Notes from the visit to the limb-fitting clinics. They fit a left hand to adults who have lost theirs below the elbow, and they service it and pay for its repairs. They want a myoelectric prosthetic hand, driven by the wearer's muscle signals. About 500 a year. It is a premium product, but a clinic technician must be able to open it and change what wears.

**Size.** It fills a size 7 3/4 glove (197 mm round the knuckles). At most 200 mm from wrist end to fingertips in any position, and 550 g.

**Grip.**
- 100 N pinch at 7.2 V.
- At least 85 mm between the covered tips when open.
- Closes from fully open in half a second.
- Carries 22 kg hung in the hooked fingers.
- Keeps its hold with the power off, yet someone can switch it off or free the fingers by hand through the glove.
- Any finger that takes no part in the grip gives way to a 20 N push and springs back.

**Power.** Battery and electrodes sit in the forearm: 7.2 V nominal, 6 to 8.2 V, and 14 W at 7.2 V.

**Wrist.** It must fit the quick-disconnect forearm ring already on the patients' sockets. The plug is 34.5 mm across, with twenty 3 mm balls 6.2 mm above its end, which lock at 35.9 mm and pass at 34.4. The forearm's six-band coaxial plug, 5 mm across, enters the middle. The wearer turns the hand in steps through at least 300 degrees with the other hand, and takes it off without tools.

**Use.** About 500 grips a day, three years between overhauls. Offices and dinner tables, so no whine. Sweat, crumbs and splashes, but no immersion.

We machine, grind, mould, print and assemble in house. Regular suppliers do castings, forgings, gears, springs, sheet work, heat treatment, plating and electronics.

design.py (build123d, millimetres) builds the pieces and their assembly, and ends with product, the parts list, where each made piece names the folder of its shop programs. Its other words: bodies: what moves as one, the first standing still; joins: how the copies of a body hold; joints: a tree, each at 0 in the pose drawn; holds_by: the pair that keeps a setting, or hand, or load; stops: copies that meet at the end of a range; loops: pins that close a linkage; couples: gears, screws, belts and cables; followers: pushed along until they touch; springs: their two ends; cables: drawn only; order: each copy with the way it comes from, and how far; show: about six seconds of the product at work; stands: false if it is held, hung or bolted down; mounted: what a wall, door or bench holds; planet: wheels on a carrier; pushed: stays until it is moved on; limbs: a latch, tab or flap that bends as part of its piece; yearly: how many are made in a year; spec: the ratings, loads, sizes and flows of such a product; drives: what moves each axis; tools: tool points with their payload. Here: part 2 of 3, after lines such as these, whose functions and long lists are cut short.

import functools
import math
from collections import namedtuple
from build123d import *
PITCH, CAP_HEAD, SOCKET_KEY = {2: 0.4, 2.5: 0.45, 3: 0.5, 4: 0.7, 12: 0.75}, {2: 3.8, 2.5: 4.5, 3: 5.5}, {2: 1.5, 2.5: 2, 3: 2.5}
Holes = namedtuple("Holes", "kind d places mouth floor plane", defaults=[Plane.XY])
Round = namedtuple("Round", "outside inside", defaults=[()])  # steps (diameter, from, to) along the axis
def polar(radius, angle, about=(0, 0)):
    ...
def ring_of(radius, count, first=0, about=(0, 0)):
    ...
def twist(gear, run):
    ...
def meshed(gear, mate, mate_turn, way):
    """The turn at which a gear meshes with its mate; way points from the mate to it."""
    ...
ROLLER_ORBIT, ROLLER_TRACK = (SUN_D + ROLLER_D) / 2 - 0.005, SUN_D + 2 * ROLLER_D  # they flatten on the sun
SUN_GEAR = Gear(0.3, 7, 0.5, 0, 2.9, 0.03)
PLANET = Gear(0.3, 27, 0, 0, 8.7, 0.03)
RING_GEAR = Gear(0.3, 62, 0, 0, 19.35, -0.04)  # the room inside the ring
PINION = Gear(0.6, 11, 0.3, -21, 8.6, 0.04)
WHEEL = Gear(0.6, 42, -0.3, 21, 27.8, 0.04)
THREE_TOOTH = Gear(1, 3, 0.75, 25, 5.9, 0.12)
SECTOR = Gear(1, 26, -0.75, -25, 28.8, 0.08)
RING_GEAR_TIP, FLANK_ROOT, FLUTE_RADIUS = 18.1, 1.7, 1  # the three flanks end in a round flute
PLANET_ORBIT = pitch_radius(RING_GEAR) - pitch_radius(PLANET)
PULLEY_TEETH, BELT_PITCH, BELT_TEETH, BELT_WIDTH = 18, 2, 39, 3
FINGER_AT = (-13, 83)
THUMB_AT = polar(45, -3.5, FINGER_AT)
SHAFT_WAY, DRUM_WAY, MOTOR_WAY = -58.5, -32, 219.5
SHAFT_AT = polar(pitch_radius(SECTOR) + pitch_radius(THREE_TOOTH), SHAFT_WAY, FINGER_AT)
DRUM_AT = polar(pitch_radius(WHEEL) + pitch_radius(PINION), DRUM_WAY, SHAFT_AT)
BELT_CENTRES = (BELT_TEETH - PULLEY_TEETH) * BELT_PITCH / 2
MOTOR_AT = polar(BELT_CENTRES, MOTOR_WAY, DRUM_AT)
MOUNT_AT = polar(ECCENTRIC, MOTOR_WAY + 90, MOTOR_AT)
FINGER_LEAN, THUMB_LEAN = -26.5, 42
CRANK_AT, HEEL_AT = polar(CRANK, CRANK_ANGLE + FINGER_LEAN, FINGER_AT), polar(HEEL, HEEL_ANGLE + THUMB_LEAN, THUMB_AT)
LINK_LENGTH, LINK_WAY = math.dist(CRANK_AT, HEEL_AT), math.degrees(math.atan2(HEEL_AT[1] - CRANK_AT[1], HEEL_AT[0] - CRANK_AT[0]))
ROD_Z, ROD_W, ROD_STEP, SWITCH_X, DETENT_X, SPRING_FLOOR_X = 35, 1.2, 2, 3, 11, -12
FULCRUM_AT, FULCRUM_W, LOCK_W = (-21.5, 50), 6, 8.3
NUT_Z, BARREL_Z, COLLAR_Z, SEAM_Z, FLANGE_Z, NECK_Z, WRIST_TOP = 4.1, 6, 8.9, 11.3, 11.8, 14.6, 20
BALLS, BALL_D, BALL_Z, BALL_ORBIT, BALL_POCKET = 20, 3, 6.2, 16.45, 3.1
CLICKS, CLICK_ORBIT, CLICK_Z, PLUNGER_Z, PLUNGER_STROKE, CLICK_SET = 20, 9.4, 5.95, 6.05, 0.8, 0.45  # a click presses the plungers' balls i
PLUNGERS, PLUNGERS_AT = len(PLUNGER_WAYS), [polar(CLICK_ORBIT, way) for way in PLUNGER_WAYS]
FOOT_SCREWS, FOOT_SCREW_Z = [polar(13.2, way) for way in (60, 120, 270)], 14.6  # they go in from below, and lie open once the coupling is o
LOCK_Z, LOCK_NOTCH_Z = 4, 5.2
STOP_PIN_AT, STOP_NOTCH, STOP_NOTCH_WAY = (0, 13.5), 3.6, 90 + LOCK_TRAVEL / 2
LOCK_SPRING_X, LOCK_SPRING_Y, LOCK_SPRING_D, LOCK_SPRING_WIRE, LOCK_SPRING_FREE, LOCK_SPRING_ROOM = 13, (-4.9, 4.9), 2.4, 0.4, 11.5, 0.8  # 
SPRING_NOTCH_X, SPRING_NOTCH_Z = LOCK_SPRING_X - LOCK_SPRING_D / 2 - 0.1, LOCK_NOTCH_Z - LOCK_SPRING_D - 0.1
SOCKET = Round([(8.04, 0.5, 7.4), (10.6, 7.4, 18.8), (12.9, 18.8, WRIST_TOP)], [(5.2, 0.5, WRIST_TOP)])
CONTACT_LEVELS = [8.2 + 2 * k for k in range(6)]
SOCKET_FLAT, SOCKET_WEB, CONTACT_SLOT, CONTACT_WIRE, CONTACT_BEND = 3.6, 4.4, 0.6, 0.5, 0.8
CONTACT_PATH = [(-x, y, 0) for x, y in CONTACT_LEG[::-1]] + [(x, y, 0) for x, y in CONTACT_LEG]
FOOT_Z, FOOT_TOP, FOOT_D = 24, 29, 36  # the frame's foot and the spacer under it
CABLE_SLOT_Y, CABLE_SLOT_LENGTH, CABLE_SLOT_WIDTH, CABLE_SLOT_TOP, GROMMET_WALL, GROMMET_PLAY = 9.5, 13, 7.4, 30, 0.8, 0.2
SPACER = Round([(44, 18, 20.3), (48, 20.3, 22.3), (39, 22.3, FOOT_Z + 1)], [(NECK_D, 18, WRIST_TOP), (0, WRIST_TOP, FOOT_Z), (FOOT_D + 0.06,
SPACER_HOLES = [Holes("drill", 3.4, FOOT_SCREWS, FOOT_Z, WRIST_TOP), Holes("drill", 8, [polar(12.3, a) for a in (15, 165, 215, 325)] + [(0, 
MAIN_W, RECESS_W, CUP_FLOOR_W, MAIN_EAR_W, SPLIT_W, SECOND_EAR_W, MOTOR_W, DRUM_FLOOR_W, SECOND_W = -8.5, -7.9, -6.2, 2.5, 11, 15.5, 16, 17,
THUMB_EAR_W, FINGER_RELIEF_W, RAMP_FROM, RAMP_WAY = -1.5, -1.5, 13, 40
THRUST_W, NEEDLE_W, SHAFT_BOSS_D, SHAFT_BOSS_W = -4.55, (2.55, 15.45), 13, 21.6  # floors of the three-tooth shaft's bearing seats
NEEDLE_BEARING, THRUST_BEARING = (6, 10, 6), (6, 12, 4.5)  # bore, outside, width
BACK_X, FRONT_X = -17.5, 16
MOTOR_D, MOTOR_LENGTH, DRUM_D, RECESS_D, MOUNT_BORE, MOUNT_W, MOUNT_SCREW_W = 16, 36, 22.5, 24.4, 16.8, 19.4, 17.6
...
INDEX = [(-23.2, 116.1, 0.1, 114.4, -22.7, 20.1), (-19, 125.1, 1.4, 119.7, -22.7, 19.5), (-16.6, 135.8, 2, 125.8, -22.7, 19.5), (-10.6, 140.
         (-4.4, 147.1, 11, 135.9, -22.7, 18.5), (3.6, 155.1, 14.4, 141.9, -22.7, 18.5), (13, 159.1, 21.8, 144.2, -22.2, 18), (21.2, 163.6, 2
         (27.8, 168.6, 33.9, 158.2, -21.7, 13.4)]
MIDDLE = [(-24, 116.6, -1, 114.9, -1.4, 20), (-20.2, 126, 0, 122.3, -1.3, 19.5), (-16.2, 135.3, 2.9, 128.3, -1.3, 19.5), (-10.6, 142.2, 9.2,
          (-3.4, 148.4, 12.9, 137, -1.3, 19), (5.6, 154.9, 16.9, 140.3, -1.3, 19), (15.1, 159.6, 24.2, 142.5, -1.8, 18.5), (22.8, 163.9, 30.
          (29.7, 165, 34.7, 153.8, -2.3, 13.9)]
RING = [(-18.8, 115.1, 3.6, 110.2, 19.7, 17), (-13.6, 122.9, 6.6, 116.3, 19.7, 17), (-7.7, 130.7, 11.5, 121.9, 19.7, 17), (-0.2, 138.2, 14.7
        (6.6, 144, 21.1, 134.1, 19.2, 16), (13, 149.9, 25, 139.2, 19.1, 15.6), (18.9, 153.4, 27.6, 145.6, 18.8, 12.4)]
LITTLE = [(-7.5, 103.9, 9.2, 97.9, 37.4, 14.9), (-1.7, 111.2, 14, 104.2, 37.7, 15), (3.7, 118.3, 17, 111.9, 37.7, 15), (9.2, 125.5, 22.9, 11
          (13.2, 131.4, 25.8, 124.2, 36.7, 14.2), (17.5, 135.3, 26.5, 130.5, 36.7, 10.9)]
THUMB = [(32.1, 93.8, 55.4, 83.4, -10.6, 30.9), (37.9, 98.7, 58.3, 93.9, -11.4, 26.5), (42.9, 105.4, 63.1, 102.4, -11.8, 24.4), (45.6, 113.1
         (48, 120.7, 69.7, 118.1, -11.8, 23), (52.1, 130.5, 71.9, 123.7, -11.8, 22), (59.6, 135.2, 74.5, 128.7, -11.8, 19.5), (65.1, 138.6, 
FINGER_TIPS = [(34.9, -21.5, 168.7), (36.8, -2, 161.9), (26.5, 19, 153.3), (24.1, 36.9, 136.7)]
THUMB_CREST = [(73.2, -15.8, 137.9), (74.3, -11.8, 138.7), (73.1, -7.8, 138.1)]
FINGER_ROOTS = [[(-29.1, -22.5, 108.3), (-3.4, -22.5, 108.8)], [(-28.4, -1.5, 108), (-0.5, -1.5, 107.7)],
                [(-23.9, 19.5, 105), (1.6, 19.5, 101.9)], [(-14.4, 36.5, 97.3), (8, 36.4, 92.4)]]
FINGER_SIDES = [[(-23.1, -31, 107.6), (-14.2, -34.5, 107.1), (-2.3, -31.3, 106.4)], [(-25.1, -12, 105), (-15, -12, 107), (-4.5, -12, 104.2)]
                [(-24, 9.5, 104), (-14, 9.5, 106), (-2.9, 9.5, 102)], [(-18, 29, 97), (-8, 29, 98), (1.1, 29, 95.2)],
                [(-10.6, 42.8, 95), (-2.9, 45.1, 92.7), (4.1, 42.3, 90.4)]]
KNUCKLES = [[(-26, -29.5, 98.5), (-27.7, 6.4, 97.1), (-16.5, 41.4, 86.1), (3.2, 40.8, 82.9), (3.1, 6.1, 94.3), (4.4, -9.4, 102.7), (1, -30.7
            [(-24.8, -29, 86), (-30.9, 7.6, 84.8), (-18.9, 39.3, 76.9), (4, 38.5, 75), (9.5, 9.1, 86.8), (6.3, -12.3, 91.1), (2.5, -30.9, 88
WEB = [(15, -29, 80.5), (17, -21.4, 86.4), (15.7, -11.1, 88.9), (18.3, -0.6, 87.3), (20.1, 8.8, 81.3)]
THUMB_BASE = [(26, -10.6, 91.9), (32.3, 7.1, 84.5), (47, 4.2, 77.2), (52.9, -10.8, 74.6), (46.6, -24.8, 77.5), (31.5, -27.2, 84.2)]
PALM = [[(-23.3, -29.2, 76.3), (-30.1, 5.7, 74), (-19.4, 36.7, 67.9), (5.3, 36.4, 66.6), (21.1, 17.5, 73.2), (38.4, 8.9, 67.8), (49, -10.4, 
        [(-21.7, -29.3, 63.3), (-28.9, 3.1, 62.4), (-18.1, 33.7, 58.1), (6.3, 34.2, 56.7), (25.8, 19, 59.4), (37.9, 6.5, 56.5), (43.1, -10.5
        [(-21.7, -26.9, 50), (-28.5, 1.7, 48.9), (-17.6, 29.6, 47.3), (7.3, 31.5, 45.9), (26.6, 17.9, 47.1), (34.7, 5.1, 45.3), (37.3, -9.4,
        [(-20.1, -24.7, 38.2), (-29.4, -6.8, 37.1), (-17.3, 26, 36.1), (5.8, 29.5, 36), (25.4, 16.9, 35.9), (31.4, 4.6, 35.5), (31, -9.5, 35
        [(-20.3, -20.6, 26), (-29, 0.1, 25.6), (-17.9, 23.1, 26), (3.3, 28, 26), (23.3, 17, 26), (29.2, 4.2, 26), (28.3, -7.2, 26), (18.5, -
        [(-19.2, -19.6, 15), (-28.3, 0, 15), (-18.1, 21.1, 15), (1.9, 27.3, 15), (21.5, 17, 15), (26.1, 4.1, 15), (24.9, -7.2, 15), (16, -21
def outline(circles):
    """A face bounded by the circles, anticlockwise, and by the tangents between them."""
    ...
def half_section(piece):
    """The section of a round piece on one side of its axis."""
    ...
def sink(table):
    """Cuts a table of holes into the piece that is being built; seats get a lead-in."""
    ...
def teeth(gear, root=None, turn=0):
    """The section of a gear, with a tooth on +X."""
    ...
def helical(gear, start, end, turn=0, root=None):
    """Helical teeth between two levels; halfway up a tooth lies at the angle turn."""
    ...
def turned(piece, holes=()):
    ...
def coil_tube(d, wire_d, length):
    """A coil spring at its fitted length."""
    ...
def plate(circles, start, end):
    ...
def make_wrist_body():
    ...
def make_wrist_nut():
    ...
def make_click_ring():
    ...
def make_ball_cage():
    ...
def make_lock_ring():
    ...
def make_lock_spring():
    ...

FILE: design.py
def make_coaxial_socket():
    with BuildPart() as part:
        revolve(half_section(SOCKET), Axis.Z)
        with Locations((0, SOCKET_FLAT, SOCKET.outside[1][1])):  # room for the leads
            Box(20, 10, 20, align=(Align.CENTER, Align.MIN, Align.MIN), mode=Mode.SUBTRACT)
        with Locations(*[(side * (SOCKET_WEB / 2 + 3), 0, z) for z in CONTACT_LEVELS for side in (-1, 1)]):
            Box(6, 20, CONTACT_SLOT, mode=Mode.SUBTRACT)
    return part.part


def wire(points, d, bend):
    """Round wire bent at each of the points."""
    with BuildPart() as part:
        with BuildLine() as path:
            FilletPolyline(*points, radius=bend)
        with BuildSketch(Plane(points[0], z_dir=Vector(points[1]) - Vector(points[0]))):
            Circle(d / 2)
        sweep(path=path.line)
    return part.part


def make_contact():
    return wire(CONTACT_PATH, CONTACT_WIRE, CONTACT_BEND)


def make_spacer():
    with BuildPart() as part:
        revolve(half_section(SPACER), Axis.Z)
        with BuildSketch(Plane.XY.offset(WRIST_TOP)):
            with Locations((0, CABLE_SLOT_Y)):
                RectangleRounded(CABLE_SLOT_WIDTH, CABLE_SLOT_LENGTH, 2.2)
        extrude(amount=FOOT_Z - WRIST_TOP, mode=Mode.SUBTRACT)
        sink(SPACER_HOLES)
    return part.part


def make_grommet():
    with BuildPart() as part:
        with BuildSketch():
            for inset, mode in ((GROMMET_PLAY, Mode.ADD), (GROMMET_PLAY + GROMMET_WALL, Mode.SUBTRACT)):
                RectangleRounded(CABLE_SLOT_WIDTH - 2 * inset, CABLE_SLOT_LENGTH - 2 * inset, 2.2 - inset, mode=mode)
        extrude(amount=CABLE_SLOT_TOP - WRIST_TOP - GROMMET_PLAY)
        fillet(part.edges().filter_by(Plane.XY), 0.3)
    return part.part


# ---- Frame

def make_main_frame():
    with BuildPart() as part:
        add(plate(MAIN_OUTLINE, MAIN_W, SPLIT_W))
        with Locations((BACK_X, FOOT_Z, 0)):
            Box(FRONT_X - BACK_X, FOOT_TOP - FOOT_Z, FOOT_D, align=(Align.MIN, Align.MIN, Align.CENTER))
        with BuildSketch(FROM_BELOW.offset(FOOT_Z)):  # the foot is round
            Circle(FOOT_D)
            Circle(FOOT_D / 2, mode=Mode.SUBTRACT)
        extrude(amount=FOOT_TOP - FOOT_Z, mode=Mode.SUBTRACT)
        with BuildSketch(FROM_BELOW.offset(FOOT_Z)):
            with Locations((-CABLE_SLOT_Y, 0)):
                RectangleRounded(CABLE_SLOT_LENGTH, CABLE_SLOT_WIDTH, 2.2)
        extrude(amount=CABLE_SLOT_TOP - FOOT_Z, mode=Mode.SUBTRACT)
        for (middle, size, floor), plane, mouth in ((LIGHT_POCKET, Plane.XY, SPLIT_W), (FOOT_POCKET, FROM_BELOW, FOOT_Z)):
            with BuildSketch(plane.offset(floor)):
                with Locations(middle):
                    RectangleRounded(*size, 2.2)
            extrude(amount=mouth - floor, mode=Mode.SUBTRACT)
        add(plate(DIGIT_ROOM, MAIN_EAR_W, SPLIT_W), mode=Mode.SUBTRACT)
        add(plate(FINGER_ROOM, FINGER_RELIEF_W, SPLIT_W), mode=Mode.SUBTRACT)
        with BuildSketch(Plane((*DRUM_AT, 0), x_dir=(*polar(1, RAMP_WAY), 0), z_dir=(*polar(1, RAMP_WAY - 90), 0))):  # the wall thins toward the thumb
            Polygon((RAMP_FROM, MAIN_W), (45, MAIN_W), (45, THUMB_EAR_W), (RAMP_FROM + THUMB_EAR_W - MAIN_W, THUMB_EAR_W), align=None)
        extrude(amount=32, both=True, mode=Mode.SUBTRACT)
        with BuildSketch(Plane.XY.offset(MAIN_W)):
            with Locations((SWITCH_X, ROD_Z)):
                RectangleRounded(*SWITCH_POCKET[:2], 1.5)
        extrude(amount=SWITCH_POCKET[2], mode=Mode.SUBTRACT)
        with BuildSketch(Plane.XY.offset(MAIN_W)):
            with Locations((SWITCH_X, ROD_Z)):
                SlotOverall(*SWITCH_WINDOW)
        extrude(amount=SWITCH_WINDOW_W - MAIN_W, mode=Mode.SUBTRACT)
        with Locations((BACK_X, FULCRUM_AT[1], FULCRUM_W)):
            Box(10, 16, LEVER_SLOT, align=(Align.MAX, Align.CENTER, Align.CENTER), mode=Mode.SUBTRACT)
        sink(MAIN_INNER_HOLES + MAIN_OUTER_HOLES + MAIN_BACK_HOLES + MAIN_FOOT_HOLES)
    return part.part


def make_second_frame():
    with BuildPart() as part:
        add(plate(SECOND_OUTLINE, SPLIT_W, SECOND_W))
        add(plate(SECOND_ROOM, SPLIT_W, SECOND_EAR_W), mode=Mode.SUBTRACT)
        with Locations((*SHAFT_AT, SECOND_W)):
            Cylinder(SHAFT_BOSS_D / 2, SHAFT_BOSS_W - SECOND_W, align=(Align.CENTER, Align.CENTER, Align.MIN))
        sink(SECOND_INNER_HOLES + SECOND_OUTER_HOLES + MOUNT_SCREW_HOLE)
    return part.part


def make_motor_mount():
    return turned(MOTOR_MOUNT, MOUNT_HOLES)


# ---- Digits

def make_finger():
    with BuildPart() as part:
        extrude(outline(FINGER_OUTLINE), amount=FINGER_THICK, dir=(0, 0, 1))
        add(plate(FINGER_RELIEF, FINGER_ROOT, FINGER_THICK), mode=Mode.SUBTRACT)
        with Locations(Location((*polar(-PAD_DEPTH, FINGER_TIP_WAY, FINGER_TIP), FINGER_ROOT), FINGER_TIP_WAY)):  # the tip is as thin as the root, and the pad stops on the step
            Box(30, 20, FINGER_THICK, align=(Align.MIN, Align.CENTER, Align.MIN), mode=Mode.SUBTRACT)
        with BuildSketch():
            SlotArc(Edge.make_line(*WIRE_ENDS), WIRE_SLOT)
        extrude(amount=FINGER_THICK, dir=(0, 0, 1), mode=Mode.SUBTRACT)
        sink(FINGER_HOLES + WIRE_SCREW_HOLE)
    return part.part


def make_thumb():
    start, end = THUMB_TAPER
    with BuildPart() as part:
        extrude(outline(THUMB_OUTLINE), amount=THUMB_ROOT, dir=(0, 0, -1))
        with BuildSketch(Plane.XZ):
            Polygon((start, -THUMB_ROOT), (60, -THUMB_ROOT), (60, -FINGER_THICK), (end, -FINGER_THICK), align=None)
        extrude(amount=30, both=True, mode=Mode.SUBTRACT)
        with Locations(Location((*polar(THUMB_SLOT_FLOOR, THUMB_SLOT_WAY), LINK_W - THUMB_W), THUMB_SLOT_WAY)):  # fork for the link
            Box(20, 40, LINK_SLOT, align=(Align.MIN, Align.CENTER, Align.CENTER), mode=Mode.SUBTRACT)
        sink(THUMB_HOLES)
    return part.part


def make_finger_hub():
    with BuildPart() as part:
        add(plate(HUB_OUTLINE, HUB_W, HUB_TOP_W))
        with Locations((0, HUB_STEP, SECTOR_W)):  # fork for the sector
            Box(40, 30, HUB_CHEEK_W - SECTOR_W, align=(Align.CENTER, Align.MAX, Align.MIN), mode=Mode.SUBTRACT)
        with Locations(Location((*polar(HUB_SLOT_FLOOR, HUB_SLOT_WAY), LINK_W), HUB_SLOT_WAY)):  # fork for the link
            Box(20, 40, LINK_SLOT, align=(Align.MIN, Align.CENTER, Align.CENTER), mode=Mode.SUBTRACT)
        sink(HUB_HOLES)
    return part.part


def make_sector_blank():
    with BuildPart() as part:
        add(plate(SECTOR_OUTLINE, SECTOR_W, HUB_TOP_W))
        Cylinder(SECTOR.tip / 2, 2 * SECOND_W, mode=Mode.INTERSECT)
        with BuildPart(Plane.XY.offset(SECTOR_WEB_W), mode=Mode.SUBTRACT) as recess:  # for the hub's outer cheek
            Cylinder(SECTOR_RIM_BORE / 2, HUB_TOP_W - SECTOR_WEB_W, align=(Align.CENTER, Align.CENTER, Align.MIN))
            fillet(recess.edges().sort_by(Axis.Z)[0], SECTOR_RIM_FILLET)
        sink(SECTOR_HOLES)
    return part.part


def make_sector():
    with BuildPart() as part:
        add(make_sector_blank())
        add(helical(SECTOR._replace(tip=SECTOR.tip + 0.4), SECTOR_W - 1, HUB_TOP_W + 1, SECTOR_TOOTH), mode=Mode.INTERSECT)
    return part.part


def make_link():
    with BuildPart() as part:
        extrude(outline(LINK_OUTLINE), amount=LINK_THICK, dir=(0, 0, 1))
        sink(LINK_HOLES)
    return part.part


def make_pivot_shaft():
    return turned(PIVOT_SHAFT, PIVOT_HOLES)


def make_cross_pin():
    return turned(CROSS_PIN, CROSS_PIN_HOLES)


def make_thumb_pin():
    return turned(THUMB_PIN)


def make_pivot_bush():
    return turned(PIVOT_BUSH)


def make_thumb_bush():
    return turned(THUMB_BUSH)


def make_flanged_bush():
    return turned(FLANGED_BUSH)


def make_finger_wire():
    return wire(WIRE_PATH, WIRE_D, WIRE_BEND)


# ---- Friction stage and backlock

def make_drum():
    with BuildPart() as part:
        revolve(half_section(DRUM), Axis.Z)
        with Locations((0, 0, RING_SLOT_W)):
            Box(RING_SLOT, 30, 5, align=(Align.CENTER, Align.CENTER, Align.MIN), mode=Mode.SUBTRACT)
        sink(LOCK_SEATS)
    return part.part


def make_friction_ring():
    (d, _, _), (_, start, end) = FRICTION_RING.outside
    with BuildPart() as part:
        revolve(half_section(FRICTION_RING), Axis.Z)
        with BuildSketch(Plane.XY.offset(start)):  # all but the lugs
            Circle(d)
            Circle(d / 2, mode=Mode.SUBTRACT)
            Rectangle(RING_LUG, 2 * d, mode=Mode.SUBTRACT)
        extrude(amount=end - start, mode=Mode.SUBTRACT)
    return part.part


def make_roller():
    return turned(ROLLER)


def make_roller_pin():
    return turned(ROLLER_PIN)


def make_sun_shaft():
    return turned(SUN_SHAFT)


def washer(piece):
    (outside, start, end), (bore, _, _) = piece.outside[0], piece.inside[0]
    with BuildPart() as part:
        with BuildSketch(Plane.XY.offset(start)):
            Circle(outside / 2)
            Circle(bore / 2, mode=Mode.SUBTRACT)
        extrude(amount=end - start)
    return part.part


def make_input_washer():
    return washer(INPUT_WASHER)


def make_output_washer():
    return washer(OUTPUT_WASHER)


def make_roller_carrier():
    with BuildPart() as part:
        revolve(half_section(CARRIER), Axis.Z)
        with Locations((-DOG_GAP, 0, CARRIER_PLATE_W)):  # the half that stays winds the spring smaller
            Box(20, 20, 10, align=(Align.MIN, Align.CENTER, Align.MAX), mode=Mode.SUBTRACT)
        sink(CARRIER_HOLES)
    return part.part

def make_backlock_hub():
    with BuildPart() as part:
        revolve(half_section(BACKLOCK_HUB), Axis.Z)
        with Locations((DOG_GAP, 0, DOG_W)):  # the half that stays spreads the spring
            Box(20, 20, 10, align=(Align.MAX, Align.CENTER, Align.MIN), mode=Mode.SUBTRACT)
        with BuildSketch(Plane.XY.offset(DOG_W)) as boss:
            Circle(HUB_BOSS_D / 2)
            with Locations((DOG_GAP, 0)):
                Rectangle(2, DOG_D - 3, align=(Align.MIN, Align.CENTER))
            fillet(boss.vertices().filter_by(lambda corner: abs(corner.X - DOG_GAP) < 0.01 and abs(corner.Y) < HUB_BOSS_D / 2), HUB_BOSS_FILLET)
        extrude(amount=HUB_PLATE_W - DOG_W)
        extrude(teeth(SPLINE), amount=SECOND_W, both=True, mode=Mode.SUBTRACT)
        Hole(SPLINE_BORE / 2)
    return part.part


def coil_leg(coil):
    """How far out a leg runs straight, and the angle of the coil that its bend takes up."""
    reach = math.sqrt((coil.radius - LEG_BEND) ** 2 - LEG_BEND**2)
    return reach, math.degrees(math.atan2(LEG_BEND, reach))


def wrap_spring(coil):
    """A right-handed coil whose first leg points inward from +Y, and its last from -Y."""
    reach, past = coil_leg(coil)
    slope, run = math.degrees(math.atan2(coil.pitch, 2 * math.pi * coil.radius)), 360 * coil.turns - 2 * past
    with BuildPart() as part:
        with BuildLine() as path:
            add(Pos(0, 0, coil.start) * Rot(0, 0, 90 + past) * Helix(coil.pitch, coil.pitch * run / 360, coil.radius, mode=Mode.PRIVATE))
            for side, tip, level in zip((1, -1), coil.tips, (coil.start, coil.start + coil.pitch * run / 360)):
                root = polar(coil.radius, side * (90 + past))
                with BuildLine(mode=Mode.PRIVATE) as leg:
                    Line((0, side * tip), (0, side * reach))
                    TangentArc((0, side * reach), root, tangent=(0, side))
                add(Pos(0, 0, level) * leg.wire().rotate(Axis((0, 0, 0), root), slope))
        with BuildSketch(Plane(path.wire() @ 0, z_dir=path.wire() % 0)):
            Circle(coil.wire / 2)
        sweep(path=path.wire())
    return part.part


def make_backlock_spring():
    return wrap_spring(BACKLOCK_SPRING)


# ---- Toothed planetary stage and two-speed unit

def make_sun_gear():
    with BuildPart() as part:
        revolve(half_section(SUN_ROD), Axis.Z)
        extrude(teeth(SUN_GEAR._replace(tip=SUN_GEAR.tip + 0.02)), amount=SECOND_W, both=True, mode=Mode.INTERSECT)
    return part.part


def make_planet():
    with BuildPart() as part:
        revolve(half_section(PLANET_BLANK), Axis.Z)
        extrude(teeth(PLANET._replace(tip=PLANET.tip + 0.04)), amount=SECOND_W, both=True, mode=Mode.INTERSECT)
    return part.part


def make_ring_gear():
    with BuildPart() as part:
        revolve(half_section(RING_BLANK), Axis.Z)
        extrude(teeth(RING_GEAR, RING_GEAR_TIP / 2 - 0.1), amount=SECOND_W, both=True, mode=Mode.SUBTRACT)
    return part.part


def make_planet_cup():
    return turned(CUP, CUP_HOLES)


def make_planet_pin():
    return turned(PLANET_PIN)


def make_cup_bush():
    return turned(CUP_BUSH)


def make_speed_hub():
    with BuildPart() as part:
        revolve(half_section(SPEED_HUB), Axis.Z)
        extrude(teeth(SPLINE), amount=SECOND_W, both=True, mode=Mode.SUBTRACT)
        Hole(SPLINE_BORE / 2)
    return part.part


def drag_leg():
    """Where the drag spring's leg begins to run straight, and the angle of the coil that its bend takes up."""
    reach = math.sqrt((DRAG_SPRING.radius + DRAG_BEND) ** 2 - DRAG_BEND**2)
    return reach, math.degrees(math.atan2(DRAG_BEND, reach))


def make_drag_spring():
    """A right-handed coil, sprung on the speed hub with 66 N mm, whose one leg points outward at +Y.
    In closing, friction unwinds it, so it slips at 52 to 63 N mm for any coefficient from 0.07 to 0.15; in opening it wraps tight."""
    coil, (reach, past) = DRAG_SPRING, drag_leg()
    slope, root = math.degrees(math.atan2(coil.pitch, 2 * math.pi * coil.radius)), polar(coil.radius, 90 + past)
    with BuildPart() as part:
        with BuildLine() as path:
            with BuildLine(mode=Mode.PRIVATE) as leg:
                Line((0, coil.tips[0]), (0, reach))
                TangentArc((0, reach), root, tangent=(0, -1))
            add(Pos(0, 0, coil.start) * leg.wire().rotate(Axis((0, 0, 0), root), slope))
            add(Pos(0, 0, coil.start) * Rot(0, 0, 90 + past) * Helix(coil.pitch, coil.pitch * coil.turns, coil.radius, mode=Mode.PRIVATE))
        with BuildSketch(Plane(path.wire() @ 0, z_dir=path.wire() % 0)):
            Circle(coil.wire / 2)
        sweep(path=path.wire())
    return part.part


def make_drag_collar():
    with BuildPart() as part:
        revolve(half_section(DRAG_COLLAR), Axis.Z)
        with BuildSketch():  # the shift spring's short leg slides down this slit
            SlotArc(Edge.make_line((LEG_X, -SLIT_END), (LEG_X, -ARBOR_D)), LEG_SLOT)
        extrude(amount=10, both=True, mode=Mode.SUBTRACT)
        with Locations((0, 0, DRAG_NOTCH_W)):  # takes the drag spring's leg
            Box(LEG_SLOT, 10, 5, align=(Align.CENTER, Align.MIN, Align.MAX), mode=Mode.SUBTRACT)
    return part.part


def make_shift_spring():
    """Drawn in low gear: over 22 N mm the drag collar unwinds it into the cup's bore, where the rest of the drag locks it for 540 N mm at a coefficient of 0.07, and more above.
    Under that it carries the collar's turn straight to the output shaft; in opening it wraps down on the collar."""
    return wrap_spring(SHIFT_SPRING)


def make_output_shaft():
    with BuildPart() as part:
        revolve(half_section(OUTPUT_SHAFT), Axis.Z)
        with BuildSketch(Plane.XY.offset(HEX_FROM_W)):
            Circle(3)
            RegularPolygon(DRIVE_HEX / 2 - 0.01, 6, major_radius=False, mode=Mode.SUBTRACT)
        extrude(amount=OUTPUT_SHAFT.outside[1][1] - HEX_FROM_W, mode=Mode.SUBTRACT)
        with BuildSketch(Plane.XY.offset(LEG_FLOOR_W)):  # room for the shift spring; its long leg lies in the slot, and its bend butts on the dog
            Circle(CUP_BORE)
            Circle(ARBOR_D / 2, mode=Mode.SUBTRACT)
            Rectangle(LEG_DOG, CUP_BORE / 2, align=(Align.MIN, Align.MIN), mode=Mode.SUBTRACT)
            tip, (reach, _) = SHIFT_SPRING.tips[0], coil_leg(SHIFT_SPRING)
            with Locations((LEG_X, (tip + reach) / 2)):
                SlotCenterToCenter(reach - tip, LEG_SLOT, rotation=90)
            with Locations((-LEG_BEND, reach)):
                Circle(LEG_BEND + LEG_X + LEG_SLOT / 2)
        extrude(amount=2, mode=Mode.SUBTRACT)
        sink(PILOT_SEAT)
    return part.part


# ---- Output gears and belt drive

def make_pinion():
    with BuildPart() as part:
        revolve(half_section(PINION_BLANK), Axis.Z)
        add(helical(PINION._replace(tip=PINION.tip + 0.1), WHEEL_FACE[0] - 1, WHEEL_FACE[1] + 1), mode=Mode.INTERSECT)
        with BuildSketch():
            RegularPolygon(DRIVE_HEX / 2, 6, major_radius=False)
        extrude(amount=-SECOND_W, mode=Mode.SUBTRACT)
    return part.part


def make_wheel():
    with BuildPart() as part:
        add(helical(WHEEL, *WHEEL_FACE))
        revolve(half_section(Round([WHEEL_BLANK.outside[0], (12, *WHEEL_FACE)])), Axis.Z)
        sink(WHEEL_BORE + WHEEL_HOLES + WHEEL_PIN_HOLE)
    return part.part


def make_gear_shaft():
    start, end = FLUTES
    with BuildPart() as part:
        revolve(half_section(GEAR_SHAFT), Axis.Z)
        with Locations((0, 0, start)):
            Cylinder(4, end - start, align=(Align.CENTER, Align.CENTER, Align.MIN), mode=Mode.SUBTRACT)
        add(helical(THREE_TOOTH, start, end, root=FLANK_ROOT))
        sink(WHEEL_PIN_HOLE)
    return part.part


def make_pinion_support():
    with BuildPart() as part:
        revolve(half_section(SUPPORT), Axis.Z)
        with Locations((*WHEEL_FROM_DRUM, WHEEL_ROOM[1])):
            Cylinder(WHEEL_ROOM[0] / 2, 10, align=(Align.CENTER, Align.CENTER, Align.MIN), mode=Mode.SUBTRACT)
        sink(SUPPORT_HOLES)
    return part.part


def make_pulley():
    with BuildPart() as part:
        revolve(half_section(PULLEY), Axis.Z)
        with BuildSketch(Plane.XY.offset(PULLEY_TEETH_W[0])):
            with PolarLocations(GROOVE_ORBIT, PULLEY_TEETH):
                Circle(GROOVE_D / 2)
        extrude(amount=5, mode=Mode.SUBTRACT)
        sink(PULLEY_HOLES)
    return part.part


def make_input_bracket():
    with BuildPart() as part:
        add(plate(BRACKET_OUTLINE, SECOND_W, BRACKET_TOP))
        with Locations((0, 0, BRACKET_ROOM[1])):
            Cylinder(BRACKET_ROOM[0] / 2, 10, align=(Align.CENTER, Align.CENTER, Align.MAX), mode=Mode.SUBTRACT)
        sink(BRACKET_HOLES + BRACKET_TOP_HOLES)
    return part.part


# ---- Switch rod and release

def make_switch_rod():
    with BuildPart() as part:
        revolve(half_section(ROD), Axis.Z)
        with BuildSketch(Plane.XZ):
            with Locations(*[(ROD_D / 2 - DETENT_DEPTH + DETENT_RADIUS, x) for x in DETENT_GROOVES]):
                Circle(DETENT_RADIUS)
            with Locations((ROD_D / 2 - DETENT_DEPTH + DETENT_RIDGE, DETENT_X)):
                Rectangle(DETENT_RADIUS, ROD_STEP, align=Align.MIN)
        revolve(axis=Axis.Z, mode=Mode.SUBTRACT)
    return part.part


def make_button():
    return turned(BUTTON, BUTTON_HOLES)


def make_lock_pin():
    root, end, length = LOCK_TIP
    with BuildPart() as part:
        revolve(half_section(LOCK_PIN), Axis.Z)
        with Locations((0, 0, LOCK_PIN.outside[-1][2])):
            Cone(root / 2, end / 2, length, align=(Align.CENTER, Align.CENTER, Align.MIN))
    return part.part


def make_release_lever():
    with BuildPart() as part:
        extrude(outline(LEVER_OUTLINE), amount=LEVER_BOSS, dir=(0, 0, 1))
        with Locations(*[(0, side * (LEVER_BOSS_SPAN / 2 + 15), LEVER_ARM) for side in (-1, 1)]):
            Box(30, 30, 5, align=(Align.CENTER, Align.CENTER, Align.MIN), mode=Mode.SUBTRACT)
        with BuildSketch():
            with Locations((LEVER_FORK[0], LEVER_FORK[1] + 2.5)):
                SlotCenterToCenter(5.6, FORK_WIDTH, rotation=90)
        extrude(amount=LEVER_ARM, mode=Mode.SUBTRACT)
        sink(LEVER_HOLES + LEVER_PIVOT_HOLES)
    return part.part


def make_lever_spring():
    return coil_tube(LEVER_SPRING_D, LEVER_SPRING_WIRE, LEVER_SPRING_X[1] - LEVER_SPRING_X[0])


# ---- Boards; they face the little finger, so their x is the hand's -x

def make_controller():
    with BuildPart() as part:
        with BuildSketch():
            add(outline([(-x, z, r) for x, z, r in BOARD_OUTLINE[::-1]]))
            with Locations(*[(-x, z) for x, z in POSTS]):
                Circle(1.1, mode=Mode.SUBTRACT)
        extrude(amount=BOARD_THICK)
    return part.part


def make_switch_board():
    with BuildPart() as part:
        with BuildSketch():
            RectangleRounded(*SWITCH_BOARD, 1)
            for d, places in SWITCH_BOARD_HOLES:
                with Locations(*places):
                    Circle(d / 2, mode=Mode.SUBTRACT)
        extrude(amount=SWITCH_BOARD_THICK)
    return part.part


# ---- Bought parts

def screw(d, length, head):
    with BuildPart() as part:
        revolve(half_section(Round([(d, -length, 0)])), Axis.Z)
        with BuildSketch(Plane.XZ):
            Polygon(*head, align=None)
        revolve(axis=Axis.Z)
        with BuildSketch(Plane.XY.offset(head[-1][1])):
            RegularPolygon(SOCKET_KEY[d] / 2, 6, major_radius=False)
        extrude(amount=-d / 2, mode=Mode.SUBTRACT)
    return part.part


def make_cap_screw(d, length):
    r = CAP_HEAD[d] / 2
    return screw(d, length, [(0, 0), (r, 0), (r, 0.9 * d), (r - 0.1 * d, d), (0, d)])


def make_countersunk_screw(d, length):
    return screw(d, length, [(0, -0.62 * d), (d / 2, -0.62 * d), (1.12 * d, 0), (0, 0)])


def make_set_screw(d, length):
    with BuildPart() as part:
        revolve(half_section(Round([(d, -length, 0)])), Axis.Z)
        with BuildSketch():
            RegularPolygon(0.225 * d, 6, major_radius=False)
        extrude(amount=-d / 2, mode=Mode.SUBTRACT)
    return part.part


def make_lock_nut():
    with BuildPart() as part:
        with BuildSketch():
            RegularPolygon(3.5, 6, major_radius=False)
            Circle(2, mode=Mode.SUBTRACT)
        extrude(amount=3.2)
        with BuildSketch(Plane.XZ):
            Polygon((2, 3.2), (3.3, 3.2), (3.3, 4.5), (2.8, 5), (2, 5), align=None)
        revolve(axis=Axis.Z)
    return part.part


def make_washer(bore, outside, thick):
    return washer(Round([(outside, 0, thick)], [(bore, 0, thick)]))


def make_dowel(d, length):
    return turned(Round([(d, 0, length)]))


def make_spring_pin(d, length):
    with BuildPart() as part:
        revolve(half_section(Round([(d, -length, 0)], [(0.6 * d, -length, 0)])), Axis.Z)
        with Locations((0, -d / 2, -length / 2)):
            Box(0.12 * d, d, length, mode=Mode.SUBTRACT)
    return part.part


def make_ball(d):
    with BuildPart() as part:
        Sphere(d / 2)
    return part.part


def make_e_clip():
    with BuildPart() as part:
        with BuildSketch():
            Circle(3.5)
            Circle(1.6, mode=Mode.SUBTRACT)
            Polygon((-1.35, 0), (-1.35, -1.2), (-2.2, -3.6), (2.2, -3.6), (1.35, -1.2), (1.35, 0), align=None, mode=Mode.SUBTRACT)
        extrude(amount=0.6)
    return part.part


def make_circlip(groove, thick, width, lug, lug_width, gap, hole):
    inner, across = groove / 2, (gap + lug_width) / 2
    with BuildPart() as part:
        with BuildSketch():
            with Locations((0, 0.2 * width)):
                Circle(inner + 0.8 * width)
            with Locations((-across, -0.6 * inner), (across, -0.6 * inner)):
                Rectangle(lug_width, inner + lug, align=(Align.CENTER, Align.MAX))
            Circle(inner + lug, mode=Mode.INTERSECT)
            Circle(inner, mode=Mode.SUBTRACT)
            Rectangle(gap, inner + 2 * lug, align=(Align.CENTER, Align.MAX), mode=Mode.SUBTRACT)
            with Locations(*[(x, -math.sqrt((inner + lug - hole) ** 2 - across**2)) for x in (-across, across)]):
                Circle(hole / 2, mode=Mode.SUBTRACT)
        extrude(amount=thick)
    return part.part


def make_outer_ring(bearing):
    """With its shields and balls; the flange's underside is z = 0."""
    bore, low = bearing.bore + 0.9, 0.6 - bearing.width
    return turned(Round([(bearing.outside, low, 0), (bearing.flange, 0, 0.6)], [(bearing.outside - 0.9, low, low + 0.2), (bore, low + 0.2, 0.4), (bearing.outside - 0.9, 0.4, 0.6)]))


def make_inner_ring(bearing):
    low = 0.6 - bearing.width
    return turned(Round([(bearing.bore + 0.86, low, 0.6)], [(bearing.bore, low, 0.6)]))


def make_needle_cup():
    bore, outside, width = NEEDLE_BEARING
    return turned(Round([(outside, 0, width)], [(bore + 0.6, 0, 0.5), (outside - 1, 0.5, width - 0.5), (bore + 0.6, width - 0.5, width)]))


def make_needles():
    bore, outside, width = NEEDLE_BEARING
    needle = (outside - 1 - bore) / 2
    with BuildPart() as part:
        revolve(half_section(Round([(outside - 1.7, 0.6, width - 0.6)], [(bore + 0.9, 0.6, width - 0.6)])), Axis.Z)
        with Locations((0, 0, width / 2)), PolarLocations((bore + needle) / 2, 12):
            Cylinder(needle / 2 - 0.01, width - 2.2)
    return part.part


def make_thrust_seat():
    """The housing washer, with the cage and its balls."""
    bore, outside, width = THRUST_BEARING
    return turned(Round([(outside, 0, 1.4), (outside - 0.6, 1.4, width - 1.44)], [(bore + 0.2, 0, 1.4), (bore + 0.6, 1.4, width - 1.44)]))


def make_thrust_washer():
    bore, outside, width = THRUST_BEARING
    return turned(Round([(outside - 0.2, width - 1.4, width)], [(bore, width - 1.4, width)]))


def make_motor():
    with BuildPart() as part:
        revolve(half_section(Round([(MOTOR_D - 1, -MOTOR_LENGTH, 2 - MOTOR_LENGTH), (MOTOR_D, 2 - MOTOR_LENGTH, 0), (5.98, 0, 1)])), Axis.Z)
        revolve(half_section(Round([(3.04, -33, -27), (8.6, -27, -6), (3.04, -6, 2)])), Axis.Z, mode=Mode.SUBTRACT)
        sink([Holes("drill", 2, ring_of(MOTOR_SCREW_ORBIT, 3), 0, -3)])
    return part.part


def make_motor_rotor():
    return turned(Round([(3, -32.5, -26.9), (8, -26.9, -6.1), (3, -6.1, 9.5)]))


def belt_point(run, height):
    """So far along the loop from the top of the input pulley, and so far outside the pitch line."""
    r, half = PULLEY_TEETH * BELT_PITCH / 2 / math.pi, BELT_TEETH * BELT_PITCH / 2
    if run >= half:
        x, y = belt_point(run - half, height)
        return BELT_CENTRES - x, -y
    return (run, r + height) if run < BELT_CENTRES else polar(r + height, 90 - math.degrees((run - BELT_CENTRES) / r), (BELT_CENTRES, 0))


def make_belt():
    tooth = [(-0.68, -0.26), (-0.48, -0.72), (-0.22, -0.96), (0.22, -0.96), (0.48, -0.72), (0.68, -0.26)]
    with BuildPart() as part:
        with BuildSketch():
            with Locations((BELT_CENTRES / 2, 0)):
                SlotCenterToCenter(BELT_CENTRES, 2 * belt_point(0, 0.38)[1])
            Polygon(*[belt_point((k + 0.5) * BELT_PITCH + u, h) for k in range(BELT_TEETH) for u, h in tooth][::-1], align=None, mode=Mode.SUBTRACT)
        extrude(amount=BELT_WIDTH / 2, both=True)
    return part.part


def make_plunger():
    with BuildPart() as part:
        revolve(half_section(Round([(4, -9, 0)])), Axis.Z)
        revolve(half_section(Round([(2.6, -5.55, -0.15), (2.47, -0.15, 1)])), Axis.Z, mode=Mode.SUBTRACT)
        with Locations((0, 0, -9)):
            Box(8, 0.6, 1.4, mode=Mode.SUBTRACT)
    return part.part


def make_plunger_ball():
    with BuildPart() as part:
        with Locations((0, 0, PLUNGER_STROKE - 1.25)):
            Sphere(1.25)
    return part.part


def make_post():
    with BuildPart() as part:
        with BuildSketch():
            RegularPolygon(2, 6, major_radius=False)
        extrude(amount=POST_LENGTH)
        revolve(half_section(Round([(2, -3, -0.6), (1.5, -0.6, 0)])), Axis.Z)
        sink([Holes("drill", 2, [(0, 0)], POST_LENGTH, POST_LENGTH - 4)])
    return part.part


def make_switch():
    with BuildPart() as part:
        Box(10.6, 4.4, 4.5, align=(Align.CENTER, Align.CENTER, Align.MIN))
        with Locations((0, 0, 4.5)):
            Box(2.2 + 2 * ROD_STEP, 1.7, 2, mode=Mode.SUBTRACT)
        with Locations(*[(x, 0, -1.2) for x in SWITCH_PINS]):
            Box(0.6, 0.4, 4)
        with Locations(*[(x, 0, -1) for x in SWITCH_PEGS]):
            Box(0.3, 1.1, 4)
    return part.part


def make_switch_lever():
    with BuildPart() as part:
        with Locations((-ROD_STEP, 0, 3.55)):
            Box(2, 1.5, 4.95, align=(Align.CENTER, Align.CENTER, Align.MIN))
    return part.part


def make_header(plug):
    width = PLUG_PITCH * (plug.ways - 1)
    with BuildPart() as part:
        Box(width + 5.2, 5.6, PLUG_HEIGHT, align=(Align.CENTER, Align.CENTER, Align.MIN))
        with Locations((0, -1, PLUG_HEIGHT / 2)):
            Box(width + 2.4, 5.6, 1.4, mode=Mode.SUBTRACT)
        with Locations((width / 2, -1, PLUG_HEIGHT)):  # keyway
            Box(0.9, 5.6, 1, mode=Mode.SUBTRACT)
        with Locations((0, 0.5, PLUG_HEIGHT / 2)):  # windows for the plug's latches
            Box(width + 6, 1.5, 1, mode=Mode.SUBTRACT)
    return part.part


def make_plug(plug):
    width = PLUG_PITCH * (plug.ways - 1)
    with BuildPart() as part:
        with Locations((0, -1, PLUG_HEIGHT / 2)):
            Box(width + 2.4, 5.6, 1.4)
        with Locations((width / 2, -1, PLUG_HEIGHT - 0.3)):
            Box(0.8, 5.6, 0.6)
        with Locations((0, -3.4, PLUG_HEIGHT / 2)):
            Box(width + 4, 1, PLUG_HEIGHT - 0.1)
        with BuildSketch(Plane.XY.offset(PLUG_HEIGHT / 2)):  # latches
            Polygon((width / 2 + 1.6, -0.2), (width / 2 + 1.2, 1.2), (-width / 2 - 1.2, 1.2), (-width / 2 - 1.6, -0.2), align=None)
        extrude(amount=0.4, both=True)
    return part.part


# ---- Inner shell and pads

def palm_row(keys, steps):
    """Points on a smooth closed curve through the key points, so many steps from each to the next."""
    keys = [Vector(k) for k in keys]
    chords = [b - a for a, b in zip(keys, keys[1:] + keys[:1])]
    ways = [(a.normalized() * b.length + b.normalized() * a.length).normalized() for a, b in zip(chords[-1:] + chords, chords)]
    points = []
    for start, chord, a, b, n in zip(keys, chords, ways, ways[1:] + ways[:1], steps):
        run = chord.length / math.cos(math.radians(a.get_angle(b)) / 4) ** 2
        points += [start + chord * (t * t * (3 - 2 * t)) + (a * (t * (1 - t) ** 2) - b * (t * t * (1 - t))) * run for t in (i / n for i in range(n))]
    return points


def digit_row(row, count):
    """Points round one section of a digit, by the little-finger side; they stand as far outside it as the surface draws in."""
    first, second = Vector(row[0], row[4], row[1]), Vector(row[2], row[4], row[3])
    turns, out = [2 * math.pi * k / count for k in range(count)], 3 / (2 + math.cos(2 * math.pi / count))
    return [(first + second) / 2 + ((first - second) * math.cos(t) + Vector(0, row[5], 0) * math.sin(t)) * (out / 2) for t in turns]


def skin_net():
    """The hand as one net of four-sided meshes: its knots, four knot numbers for each mesh, the knots below the cuff and those between the fingers."""
    knots, meshes = [], []

    def tie(points):
        knots.extend(Vector(p) for p in points)
        return list(range(len(knots) - len(points), len(knots)))

    def band(low, high, closed=True):
        meshes.extend((low[k], high[k], high[(k + 1) % len(low)], low[(k + 1) % len(low)]) for k in range(len(low) - (not closed)))

    def digit(ring, rows, crest):
        for row in rows:
            band(ring, ring := tie(digit_row(row, len(ring))))
        half, reach = len(ring) // 2, len(crest) // 2 + 1
        middle = [ring[-reach - 1], *tie(crest), ring[reach + 1]]
        band([ring[k] for k in range(-reach, reach + 1)], middle, False)
        band(middle, [ring[half - k] for k in range(-reach, reach + 1)], False)

    sides = [tie(points) for points in FINGER_SIDES]
    backs, fronts = [sides[0][0]], [sides[0][2]]
    for rows, root, tip, near, far in zip((INDEX, MIDDLE, RING, LITTLE), FINGER_ROOTS, FINGER_TIPS, sides, sides[1:]):
        back, front = tie(root)
        digit([back, *far, front, *near[::-1]], rows, [tip])
        backs, fronts = backs + [back, far[0]], fronts + [front, far[2]]
    ring = backs + [sides[-1][1]] + fronts[::-1] + [sides[0][1]]
    for keys in KNUCKLES:
        band(lower := tie(palm_row(keys, (4, 4, 2, 4, 2, 2, 2))), ring)
        ring = lower
    web, thumb = tie(WEB), tie(palm_row(THUMB_BASE, (2,) * 6))
    digit(thumb, THUMB, THUMB_CREST)
    band(ring[18:13:-1], web, False)
    band(web, thumb[-2:] + thumb[:3], False)
    ring = ring[:15] + [web[4]] + thumb[2:11] + [web[0]] + ring[18:]
    for keys in PALM + [[(x, y, NET_FLOOR) for x, y, _ in PALM[-1]]]:
        band(lower := tie(palm_row(keys, (4, 4, 2, 4, 3, 3, 3, 3, 2))), ring)
        ring = lower
    return knots, meshes, set(ring), set(sum(sides[1:-1], []))


@functools.cache
def skin(inset):
    """The smooth solid that the net spans, one bicubic patch to a mesh, or the one so far inside it."""
    knots, meshes, rim, clefts = skin_net()
    corners = [[] for _ in knots]
    for mesh in meshes:
        for k in range(4):
            corners[mesh[k]].append(mesh[k:] + mesh[:k])

    def inner(a, b, c, d):
        n = 4 if a in rim else len(corners[a])
        return (knots[a] * n + (knots[b] + knots[d]) * 2 + knots[c]) / (n + 5)

    def mean(points, flat=False):
        p = sum(points, Vector()) / len(points)
        return Vector(p.X, p.Y, NET_FLOOR) if flat else p

    def on_surface():
        return [mean([inner(*m) for m in at], k in rim) for k, at in enumerate(corners)]

    def normal(k, p):
        spokes = {m[1]: inner(*m) - p for m in corners[k]}
        n = mean([spokes[b].cross(spokes[d]) for _, b, _, d in corners[k] if d in spokes]).normalized()
        return Vector(p.X, p.Y).normalized() if k in rim else Vector(n.X, 0, n.Z).normalized() * CLEFT_WALL if k in clefts else n

    if inset:
        goals = [p - normal(k, p) * inset for k, p in enumerate(on_surface())]
        for _ in range(5):
            knots = [knot + goal - p for knot, goal, p in zip(knots, goals, on_surface())]
    beside = {}
    for mesh in (m for at in corners for m in at):
        for other in (mesh[1], mesh[3]):
            beside.setdefault((mesh[0], other), []).append(inner(*mesh))
    at, on = on_surface(), {edge: mean(points, set(edge) <= rim) for edge, points in beside.items()}
    patches = [Face.make_bezier_surface([[at[a], on[a, d], on[d, a], at[d]], [on[a, b], inner(a, b, c, d), inner(d, a, b, c), on[d, c]],
                                         [on[b, a], inner(b, c, d, a), inner(c, d, a, b), on[c, d]], [at[b], on[b, c], on[c, b], at[c]]]) for a, b, c, d in meshes]
    floor = Face(Wire([e for f in patches[-len(rim):] for e in f.edges() if abs(e.center().Z - NET_FLOOR) < 1e-6]))
    return Solid(Shell([*patches, floor]))


def make_shell():
    back, rise, blend = CUFF_RISE
    with BuildPart() as part:
        add(skin(0))
        with BuildSketch(Plane.XZ) as trim:  # the cuff rises at the back
            Polygon((-40, 0), (40, 0), (40, CUFF_Z), (back, CUFF_Z), (-40, CUFF_Z + (40 + back) * rise), align=None)
            fillet(trim.vertices().filter_by_position(Axis.X, back - 1, back + 1), blend)
        extrude(amount=40, both=True, mode=Mode.SUBTRACT)
        fillet([e for f in part.faces().filter_by(GeomType.BEZIER, reverse=True) for e in f.edges().filter_by(GeomType.LINE, reverse=True)], CUFF_CORNER)
        add(skin(SHELL_WALL).split(Plane.XY.offset(CUFF_LIP_Z)), mode=Mode.SUBTRACT)
        with Locations((0, 0, CUFF_LIP_Z)):  # the lip grips the spacer under its flange
            Cylinder(CUFF_BORE / 2, 12, mode=Mode.SUBTRACT)
    return part.part


def pad(place, tip, circles, thick, middle):
    """Fills the shell round a digit's tip; +X points along the digit."""
    with BuildPart() as part:
        add((place * tip).inverse() * skin(SHELL_WALL + PAD_PLAY))
        with Locations((-PAD_DEPTH, 0, middle)):
            Box(*PAD_ROOM, align=(Align.MIN, Align.CENTER, Align.CENTER), mode=Mode.INTERSECT)
        add(tip.inverse() * plate(circles, tip.position.Z - thick / 2, tip.position.Z + thick / 2), mode=Mode.SUBTRACT)
        with Locations((-PAD_PIN, 0)):
            Cylinder(1, 30, mode=Mode.SUBTRACT)
    return part.part

def make_index_pad():
    return pad(INDEX_PLACE, FINGER_END, FINGER_OUTLINE, FINGER_ROOT, 0.5)


def make_middle_pad():
    return pad(MIDDLE_PLACE, FINGER_END, FINGER_OUTLINE, FINGER_ROOT, 0)


def make_thumb_pad():
    return pad(THUMB_PLACE, THUMB_END, THUMB_OUTLINE, FINGER_THICK, 0)


# ---- Where the pieces stand

def across(at, w=0, turn=0, flip=False):
    """For a piece that is drawn across the palm: at (x, z), moved by w, turned, and perhaps face down."""
    return Pos(at[0], -w, at[1]) * Rot(90, 0, 0) * Rot(0, 0, turn) * Rot(180 * flip, 0, 0)


def along_rod(x, w, z):
    return Location(Plane((x, -w, z), x_dir=(0, 1, 0), z_dir=(1, 0, 0)))


def point(at, w=0):
    return [at[0], -w, at[1]]


FRAME, ON_DRUM = across((0, 0)), across(DRUM_AT)
FINGERS, THUMB_PLACE = across(FINGER_AT, 0, FINGER_LEAN), across(THUMB_AT, THUMB_W, THUMB_LEAN)
INDEX_PLACE, MIDDLE_PLACE = across(FINGER_AT, INDEX_W, FINGER_LEAN), across(FINGER_AT, MIDDLE_W, FINGER_LEAN)
SHAFT_TURN = meshed(THREE_TOOTH, SECTOR, FINGER_LEAN + SECTOR_TOOTH + twist(SECTOR, (sum(FLUTES) - SECTOR_W - HUB_TOP_W) / 2), SHAFT_WAY)
PINION_TURN = meshed(PINION, WHEEL, SHAFT_TURN, DRUM_WAY)
ON_OUTPUT = across(DRUM_AT, 0, PINION_TURN + 120)
PLANETS_AT, ROLLERS_AT = ring_of(PLANET_ORBIT, 3, 0, DRUM_AT), ring_of(ROLLER_ORBIT, 3, 60, DRUM_AT)
PLANET_TURNS = [meshed(PLANET, SUN_GEAR, 0, 120 * k) for k in range(3)]
RING_TURN = PLANET_TURNS[0] * PLANET.teeth / RING_GEAR.teeth
GROOVE_TURN = 90 - 180 / PULLEY_TEETH + MOTOR_WAY
PULLEY_PLACES = [across(DRUM_AT, 2 * BELT_W - PULLEY_W, GROOVE_TURN, flip=True), across(MOTOR_AT, PULLEY_W, GROOVE_TURN)]
COUPLING_BALLS_AT = ring_of(BALL_ORBIT, BALLS, 180 / BALLS)
LOCK_SPRING_ENDS = [[LOCK_SPRING_X, y, (SPRING_NOTCH_Z + LOCK_NOTCH_Z) / 2] for y in LOCK_SPRING_Y]
DETENT_W = ROD_W + ROD_D / 2 - DETENT_DEPTH + PLUNGER_STROKE - DETENT_SET
ON_MOUNT, THRUST_PLACE = across(MOUNT_AT, 0, MOTOR_WAY), across(SHAFT_AT, THRUST_W, flip=True)
NEEDLE_PLACES = [across(SHAFT_AT, NEEDLE_W[0], flip=True), across(SHAFT_AT, NEEDLE_W[1])]
SWITCH_PLACE = Location(Plane((SWITCH_X, -MAIN_W, ROD_Z), x_dir=(1, 0, 0), z_dir=(0, -1, 0)))
FINGER_END, THUMB_END = Location((*FINGER_TIP, FINGER_ROOT / 2), FINGER_TIP_WAY), Location((*THUMB_TIP, -FINGER_THICK / 2), THUMB_TIP_WAY)
TIPS = [INDEX_PLACE * FINGER_END, MIDDLE_PLACE * FINGER_END, THUMB_PLACE * THUMB_END]


def facing_out(x, y, z):
    return Location(Plane((x, y, z), x_dir=(-1, 0, 0), z_dir=(0, 1, 0)))


def on_board(plug):
    return facing_out(plug.at[0], BOARD_Y + BOARD_THICK * (not plug.under), plug.at[1]) * Rot(0, 180 * plug.under, 0)


if __name__ == "__main__":
    finger, pulley, planet, roller, contact = make_finger(), make_pulley(), make_planet(), make_roller(), make_contact()
    ball, plunger, plunger_ball, post, e_clip, small_washer = make_ball(BALL_D), make_plunger(), make_plunger_ball(), make_post(), make_e_clip(), make_washer(2.7, 6, 0.5)
    outer_63, inner_63, needle_cup, needles = make_outer_ring(MF63), make_inner_ring(MF63), make_needle_cup(), make_needles()
    m2x4, m2x8, m25x6, m25x20, m3x14 = (make_cap_screw(*size) for size in ((2, 4), (2, 8), (2.5, 6), (2.5, 20), (3, 14)))
    pin_2x8, pin_3x12, spring_pin = make_dowel(2, 8), make_dowel(3, 12), make_spring_pin(2, 10)
    roller_pin, planet_pin, set_screw = make_roller_pin(), make_planet_pin(), make_set_screw(2, 3)
    seats_63 = [across(DRUM_AT, SECOND_W), across(DRUM_AT, BRACKET_ROOM[1], flip=True)]
    assembly = Compound(children=[
        make_click_ring(),  # Click ring-1
        make_ball_cage(),  # Ball cage-1
        *[Pos(x, y, BALL_Z) * ball for x, y in COUPLING_BALLS_AT],  # Coupling ball
        Pos(*STOP_PIN_AT, 5) * make_spring_pin(1.5, 4),  # Stop pin-1
        make_lock_ring(),  # Lock ring-1
        Pos(LOCK_SPRING_ENDS[0]) * Rot(-90, 0, 0) * make_lock_spring(),  # Lock spring-1
        make_wrist_body(),  # Wrist body-1
        make_wrist_nut(),  # Wrist nut-1
        *[Pos(x, y, PLUNGER_Z) * Rot(180, 0, 0) * plunger for x, y in PLUNGERS_AT],  # Plunger
        *[Pos(x, y, PLUNGER_Z + CLICK_SET) * Rot(180, 0, 0) * plunger_ball for x, y in PLUNGERS_AT],  # Plunger ball
        make_coaxial_socket(),  # Coaxial socket-1
        *[Pos(0, 0, z) * contact for z in CONTACT_LEVELS],  # Contact
        make_spacer(),  # Spacer-1
        Pos(0, CABLE_SLOT_Y, WRIST_TOP) * make_grommet(),  # Grommet-1
        FRAME * make_main_frame(),  # Main frame-1
        *[Pos(x, y, FOOT_SCREW_Z) * Rot(180, 0, 0) * m3x14 for x, y in FOOT_SCREWS],  # Foot screw
        FRAME * make_second_frame(),  # Second frame-1
        *[across(at, 7) * pin_2x8 for at in FRAME_DOWELS],  # Frame dowel
        *[across(at, MAIN_OUTER_HOLES[1].floor, flip=True) * m25x20 for at in FRAME_SCREWS],  # Frame screw
        *[seat * needle_cup for seat in NEEDLE_PLACES],  # Needle bearing cup
        *[seat * needles for seat in NEEDLE_PLACES],  # Needle bearing needles
        THRUST_PLACE * make_thrust_seat(),  # Thrust bearing seat-1
        THRUST_PLACE * make_thrust_washer(),  # Thrust bearing washer-1
        across(FINGER_AT, INDEX_W) * make_flanged_bush(),  # Flanged bush-1
        *[seat * outer_63 for seat in seats_63],  # Bearing 3x6 outer
        *[seat * inner_63 for seat in seats_63],  # Bearing 3x6 inner
        across(DRUM_AT, SUPPORT.inside[0][2]) * make_outer_ring(MF83),  # Bearing 3x8 outer-1
        across(DRUM_AT, SUPPORT.inside[0][2]) * make_inner_ring(MF83),  # Bearing 3x8 inner-1
        across(DRUM_AT, RECESS_W, flip=True) * make_outer_ring(MF74),  # Bearing 4x7 outer-1
        across(DRUM_AT, RECESS_W, flip=True) * make_inner_ring(MF74),  # Bearing 4x7 inner-1
        across(DRUM_AT, DRUM.inside[1][2]) * make_outer_ring(MF85),  # Bearing 5x8 outer-1
        across(DRUM_AT, DRUM.inside[1][2]) * make_inner_ring(MF85),  # Bearing 5x8 inner-1
        across(MOTOR_AT, MOTOR_W, MOTOR_WAY + 60) * make_motor(),  # Motor-1
        across(MOTOR_AT, MOTOR_W) * make_motor_rotor(),  # Motor rotor-1
        ON_MOUNT * make_motor_mount(),  # Motor mount-1
        *[ON_MOUNT * Pos(x, y, MOUNT_HOLES[2].floor) * m2x4 for x, y in MOTOR_SCREWS],  # Motor screw
        FRAME * Location(MOUNT_SCREW_HOLE[0].plane.offset(MOTOR_MOUNT.outside[0][0] / 2 + 3)) * make_set_screw(2.5, 3),  # Mount screw-1
        *[place * pulley for place in PULLEY_PLACES],  # Pulley
        *[place * Pos(4.5, *PULLEY_HOLES[0].places[0]) * Rot(0, 90, 0) * set_screw for place in PULLEY_PLACES],  # Pulley screw
        across(DRUM_AT, BELT_W, MOTOR_WAY) * make_belt(),  # Belt-1
        across(DRUM_AT, 0, MOTOR_WAY) * make_input_bracket(),  # Input bracket-1
        *[across(polar(x, MOTOR_WAY, DRUM_AT), BRACKET_TOP_HOLES[0].floor) * m2x8 for x, _ in BRACKET_SCREWS],  # Bracket screw
        ON_DRUM * make_sun_shaft(),  # Sun shaft-1
        *[across(at) * roller for at in ROLLERS_AT],  # Roller
        ON_DRUM * make_roller_carrier(),  # Roller carrier-1
        *[across(at) * roller_pin for at in ROLLERS_AT],  # Roller pin
        ON_DRUM * make_friction_ring(),  # Friction ring-1
        ON_DRUM * make_input_washer(),  # Input washer-1
        ON_DRUM * make_backlock_spring(),  # Backlock spring-1
        ON_DRUM * make_backlock_hub(),  # Backlock hub-1
        ON_DRUM * make_sun_gear(),  # Sun gear-1
        ON_DRUM * make_drum(),  # Drum-1
        ON_DRUM * make_output_washer(),  # Output washer-1
        across(DRUM_AT, 0, RING_TURN) * make_ring_gear(),  # Ring gear-1
        *[across(at, 0, turn) * planet for at, turn in zip(PLANETS_AT, PLANET_TURNS)],  # Planet
        *[across(at) * planet_pin for at in PLANETS_AT],  # Planet pin
        ON_DRUM * make_planet_cup(),  # Planet cup-1
        ON_DRUM * make_cup_bush(),  # Cup bush-1
        across(DRUM_AT, 0, -360 / SUN_GEAR.teeth) * make_speed_hub(),  # Speed hub-1
        ON_OUTPUT * make_drag_spring(),  # Drag spring-1
        ON_OUTPUT * make_drag_collar(),  # Drag collar-1
        ON_OUTPUT * make_shift_spring(),  # Shift spring-1
        ON_OUTPUT * make_output_shaft(),  # Output shaft-1
        across(DRUM_AT, 0, PINION_TURN) * make_pinion(),  # Pinion-1
        ON_DRUM * make_pinion_support(),  # Pinion support-1
        *[ON_DRUM * Pos(x, z, SUPPORT_HOLES[0].floor) * Rot(180, 0, 0) * m2x8 for x, z in SUPPORT_SCREWS],  # Support screw
        across(SHAFT_AT, 0, SHAFT_TURN) * make_wheel(),  # Wheel-1
        across(SHAFT_AT, WHEEL_PIN_W, SHAFT_TURN) * Rot(0, 90, 0) * Pos(0, 0, 5) * spring_pin,  # Wheel pin-1
        across(SHAFT_AT, 0, SHAFT_TURN) * make_gear_shaft(),  # Three-tooth shaft-1
        across(SHAFT_AT, SHAFT_BOSS_W) * make_washer(*SHIM),  # Shaft shim-1
        across(SHAFT_AT, CLIP_W + 0.05, -90) * make_circlip(5.7, 0.7, 1.3, 2.7, 2.4, 1.5, 1.2),  # Shaft circlip-1
        FINGERS * make_sector(),  # Sector-1
        FINGERS * make_finger_hub(),  # Finger hub-1
        *[FINGERS * Pos(x, z, HUB_W) * pin_3x12 for x, z in SECTOR_DOWELS],  # Sector dowel
        FINGERS * make_pivot_bush(),  # Pivot bush-1
        INDEX_PLACE * finger,  # Finger-1
        MIDDLE_PLACE * finger,  # Finger-2
        across(CRANK_AT) * make_cross_pin(),  # Cross pin-1
        *[seat * small_washer for seat in (across(CRANK_AT, INDEX_W + FINGER_ROOT), across(CRANK_AT, MIDDLE_W, flip=True))],  # Cross pin washer
        *[seat * m25x6 for seat in (across(CRANK_AT, INDEX_W + FINGER_ROOT + 0.5), across(CRANK_AT, MIDDLE_W - 0.5, flip=True))],  # Cross pin screw
        across(FINGER_AT) * make_pivot_shaft(),  # Pivot shaft-1
        across(FINGER_AT, MAIN_W, flip=True) * make_countersunk_screw(3, 10),  # Pivot screw-1
        across(FINGER_AT, PIVOT_SHAFT.outside[0][2]) * make_washer(4.3, 9, 0.8),  # Pivot washer-1
        across(FINGER_AT, PIVOT_SHAFT.outside[0][2] + 0.8) * make_lock_nut(),  # Pivot nut-1
        across(CRANK_AT, LINK_W - LINK_THICK / 2, LINK_WAY) * make_link(),  # Link-1
        THUMB_PLACE * make_thumb(),  # Thumb-1
        across(THUMB_AT) * make_thumb_bush(),  # Thumb bush-1
        across(HEEL_AT, LINK_W - 6) * pin_3x12,  # Heel pin-1
        across(THUMB_AT) * make_thumb_pin(),  # Thumb pin-1
        *[across(THUMB_AT, w) * e_clip for w in (THUMB_EAR_W - 0.65, SECOND_W + 0.05)],  # Thumb clip
        TIPS[0] * make_index_pad(),  # Index pad-1
        TIPS[1] * make_middle_pad(),  # Middle pad-1
        TIPS[2] * make_thumb_pad(),  # Thumb pad-1
        *[tip * Pos(-PAD_PIN, 0, 5) * spring_pin for tip in TIPS],  # Pad pin
        make_finger_wire(),  # Finger wire-1
        MIDDLE_PLACE * Location(WIRE_SCREW_HOLE[0].plane.offset(WIRE_D / 2 + 3)) * set_screw,  # Wire screw-1
        along_rod(0, ROD_W, ROD_Z) * make_switch_rod(),  # Switch rod-1
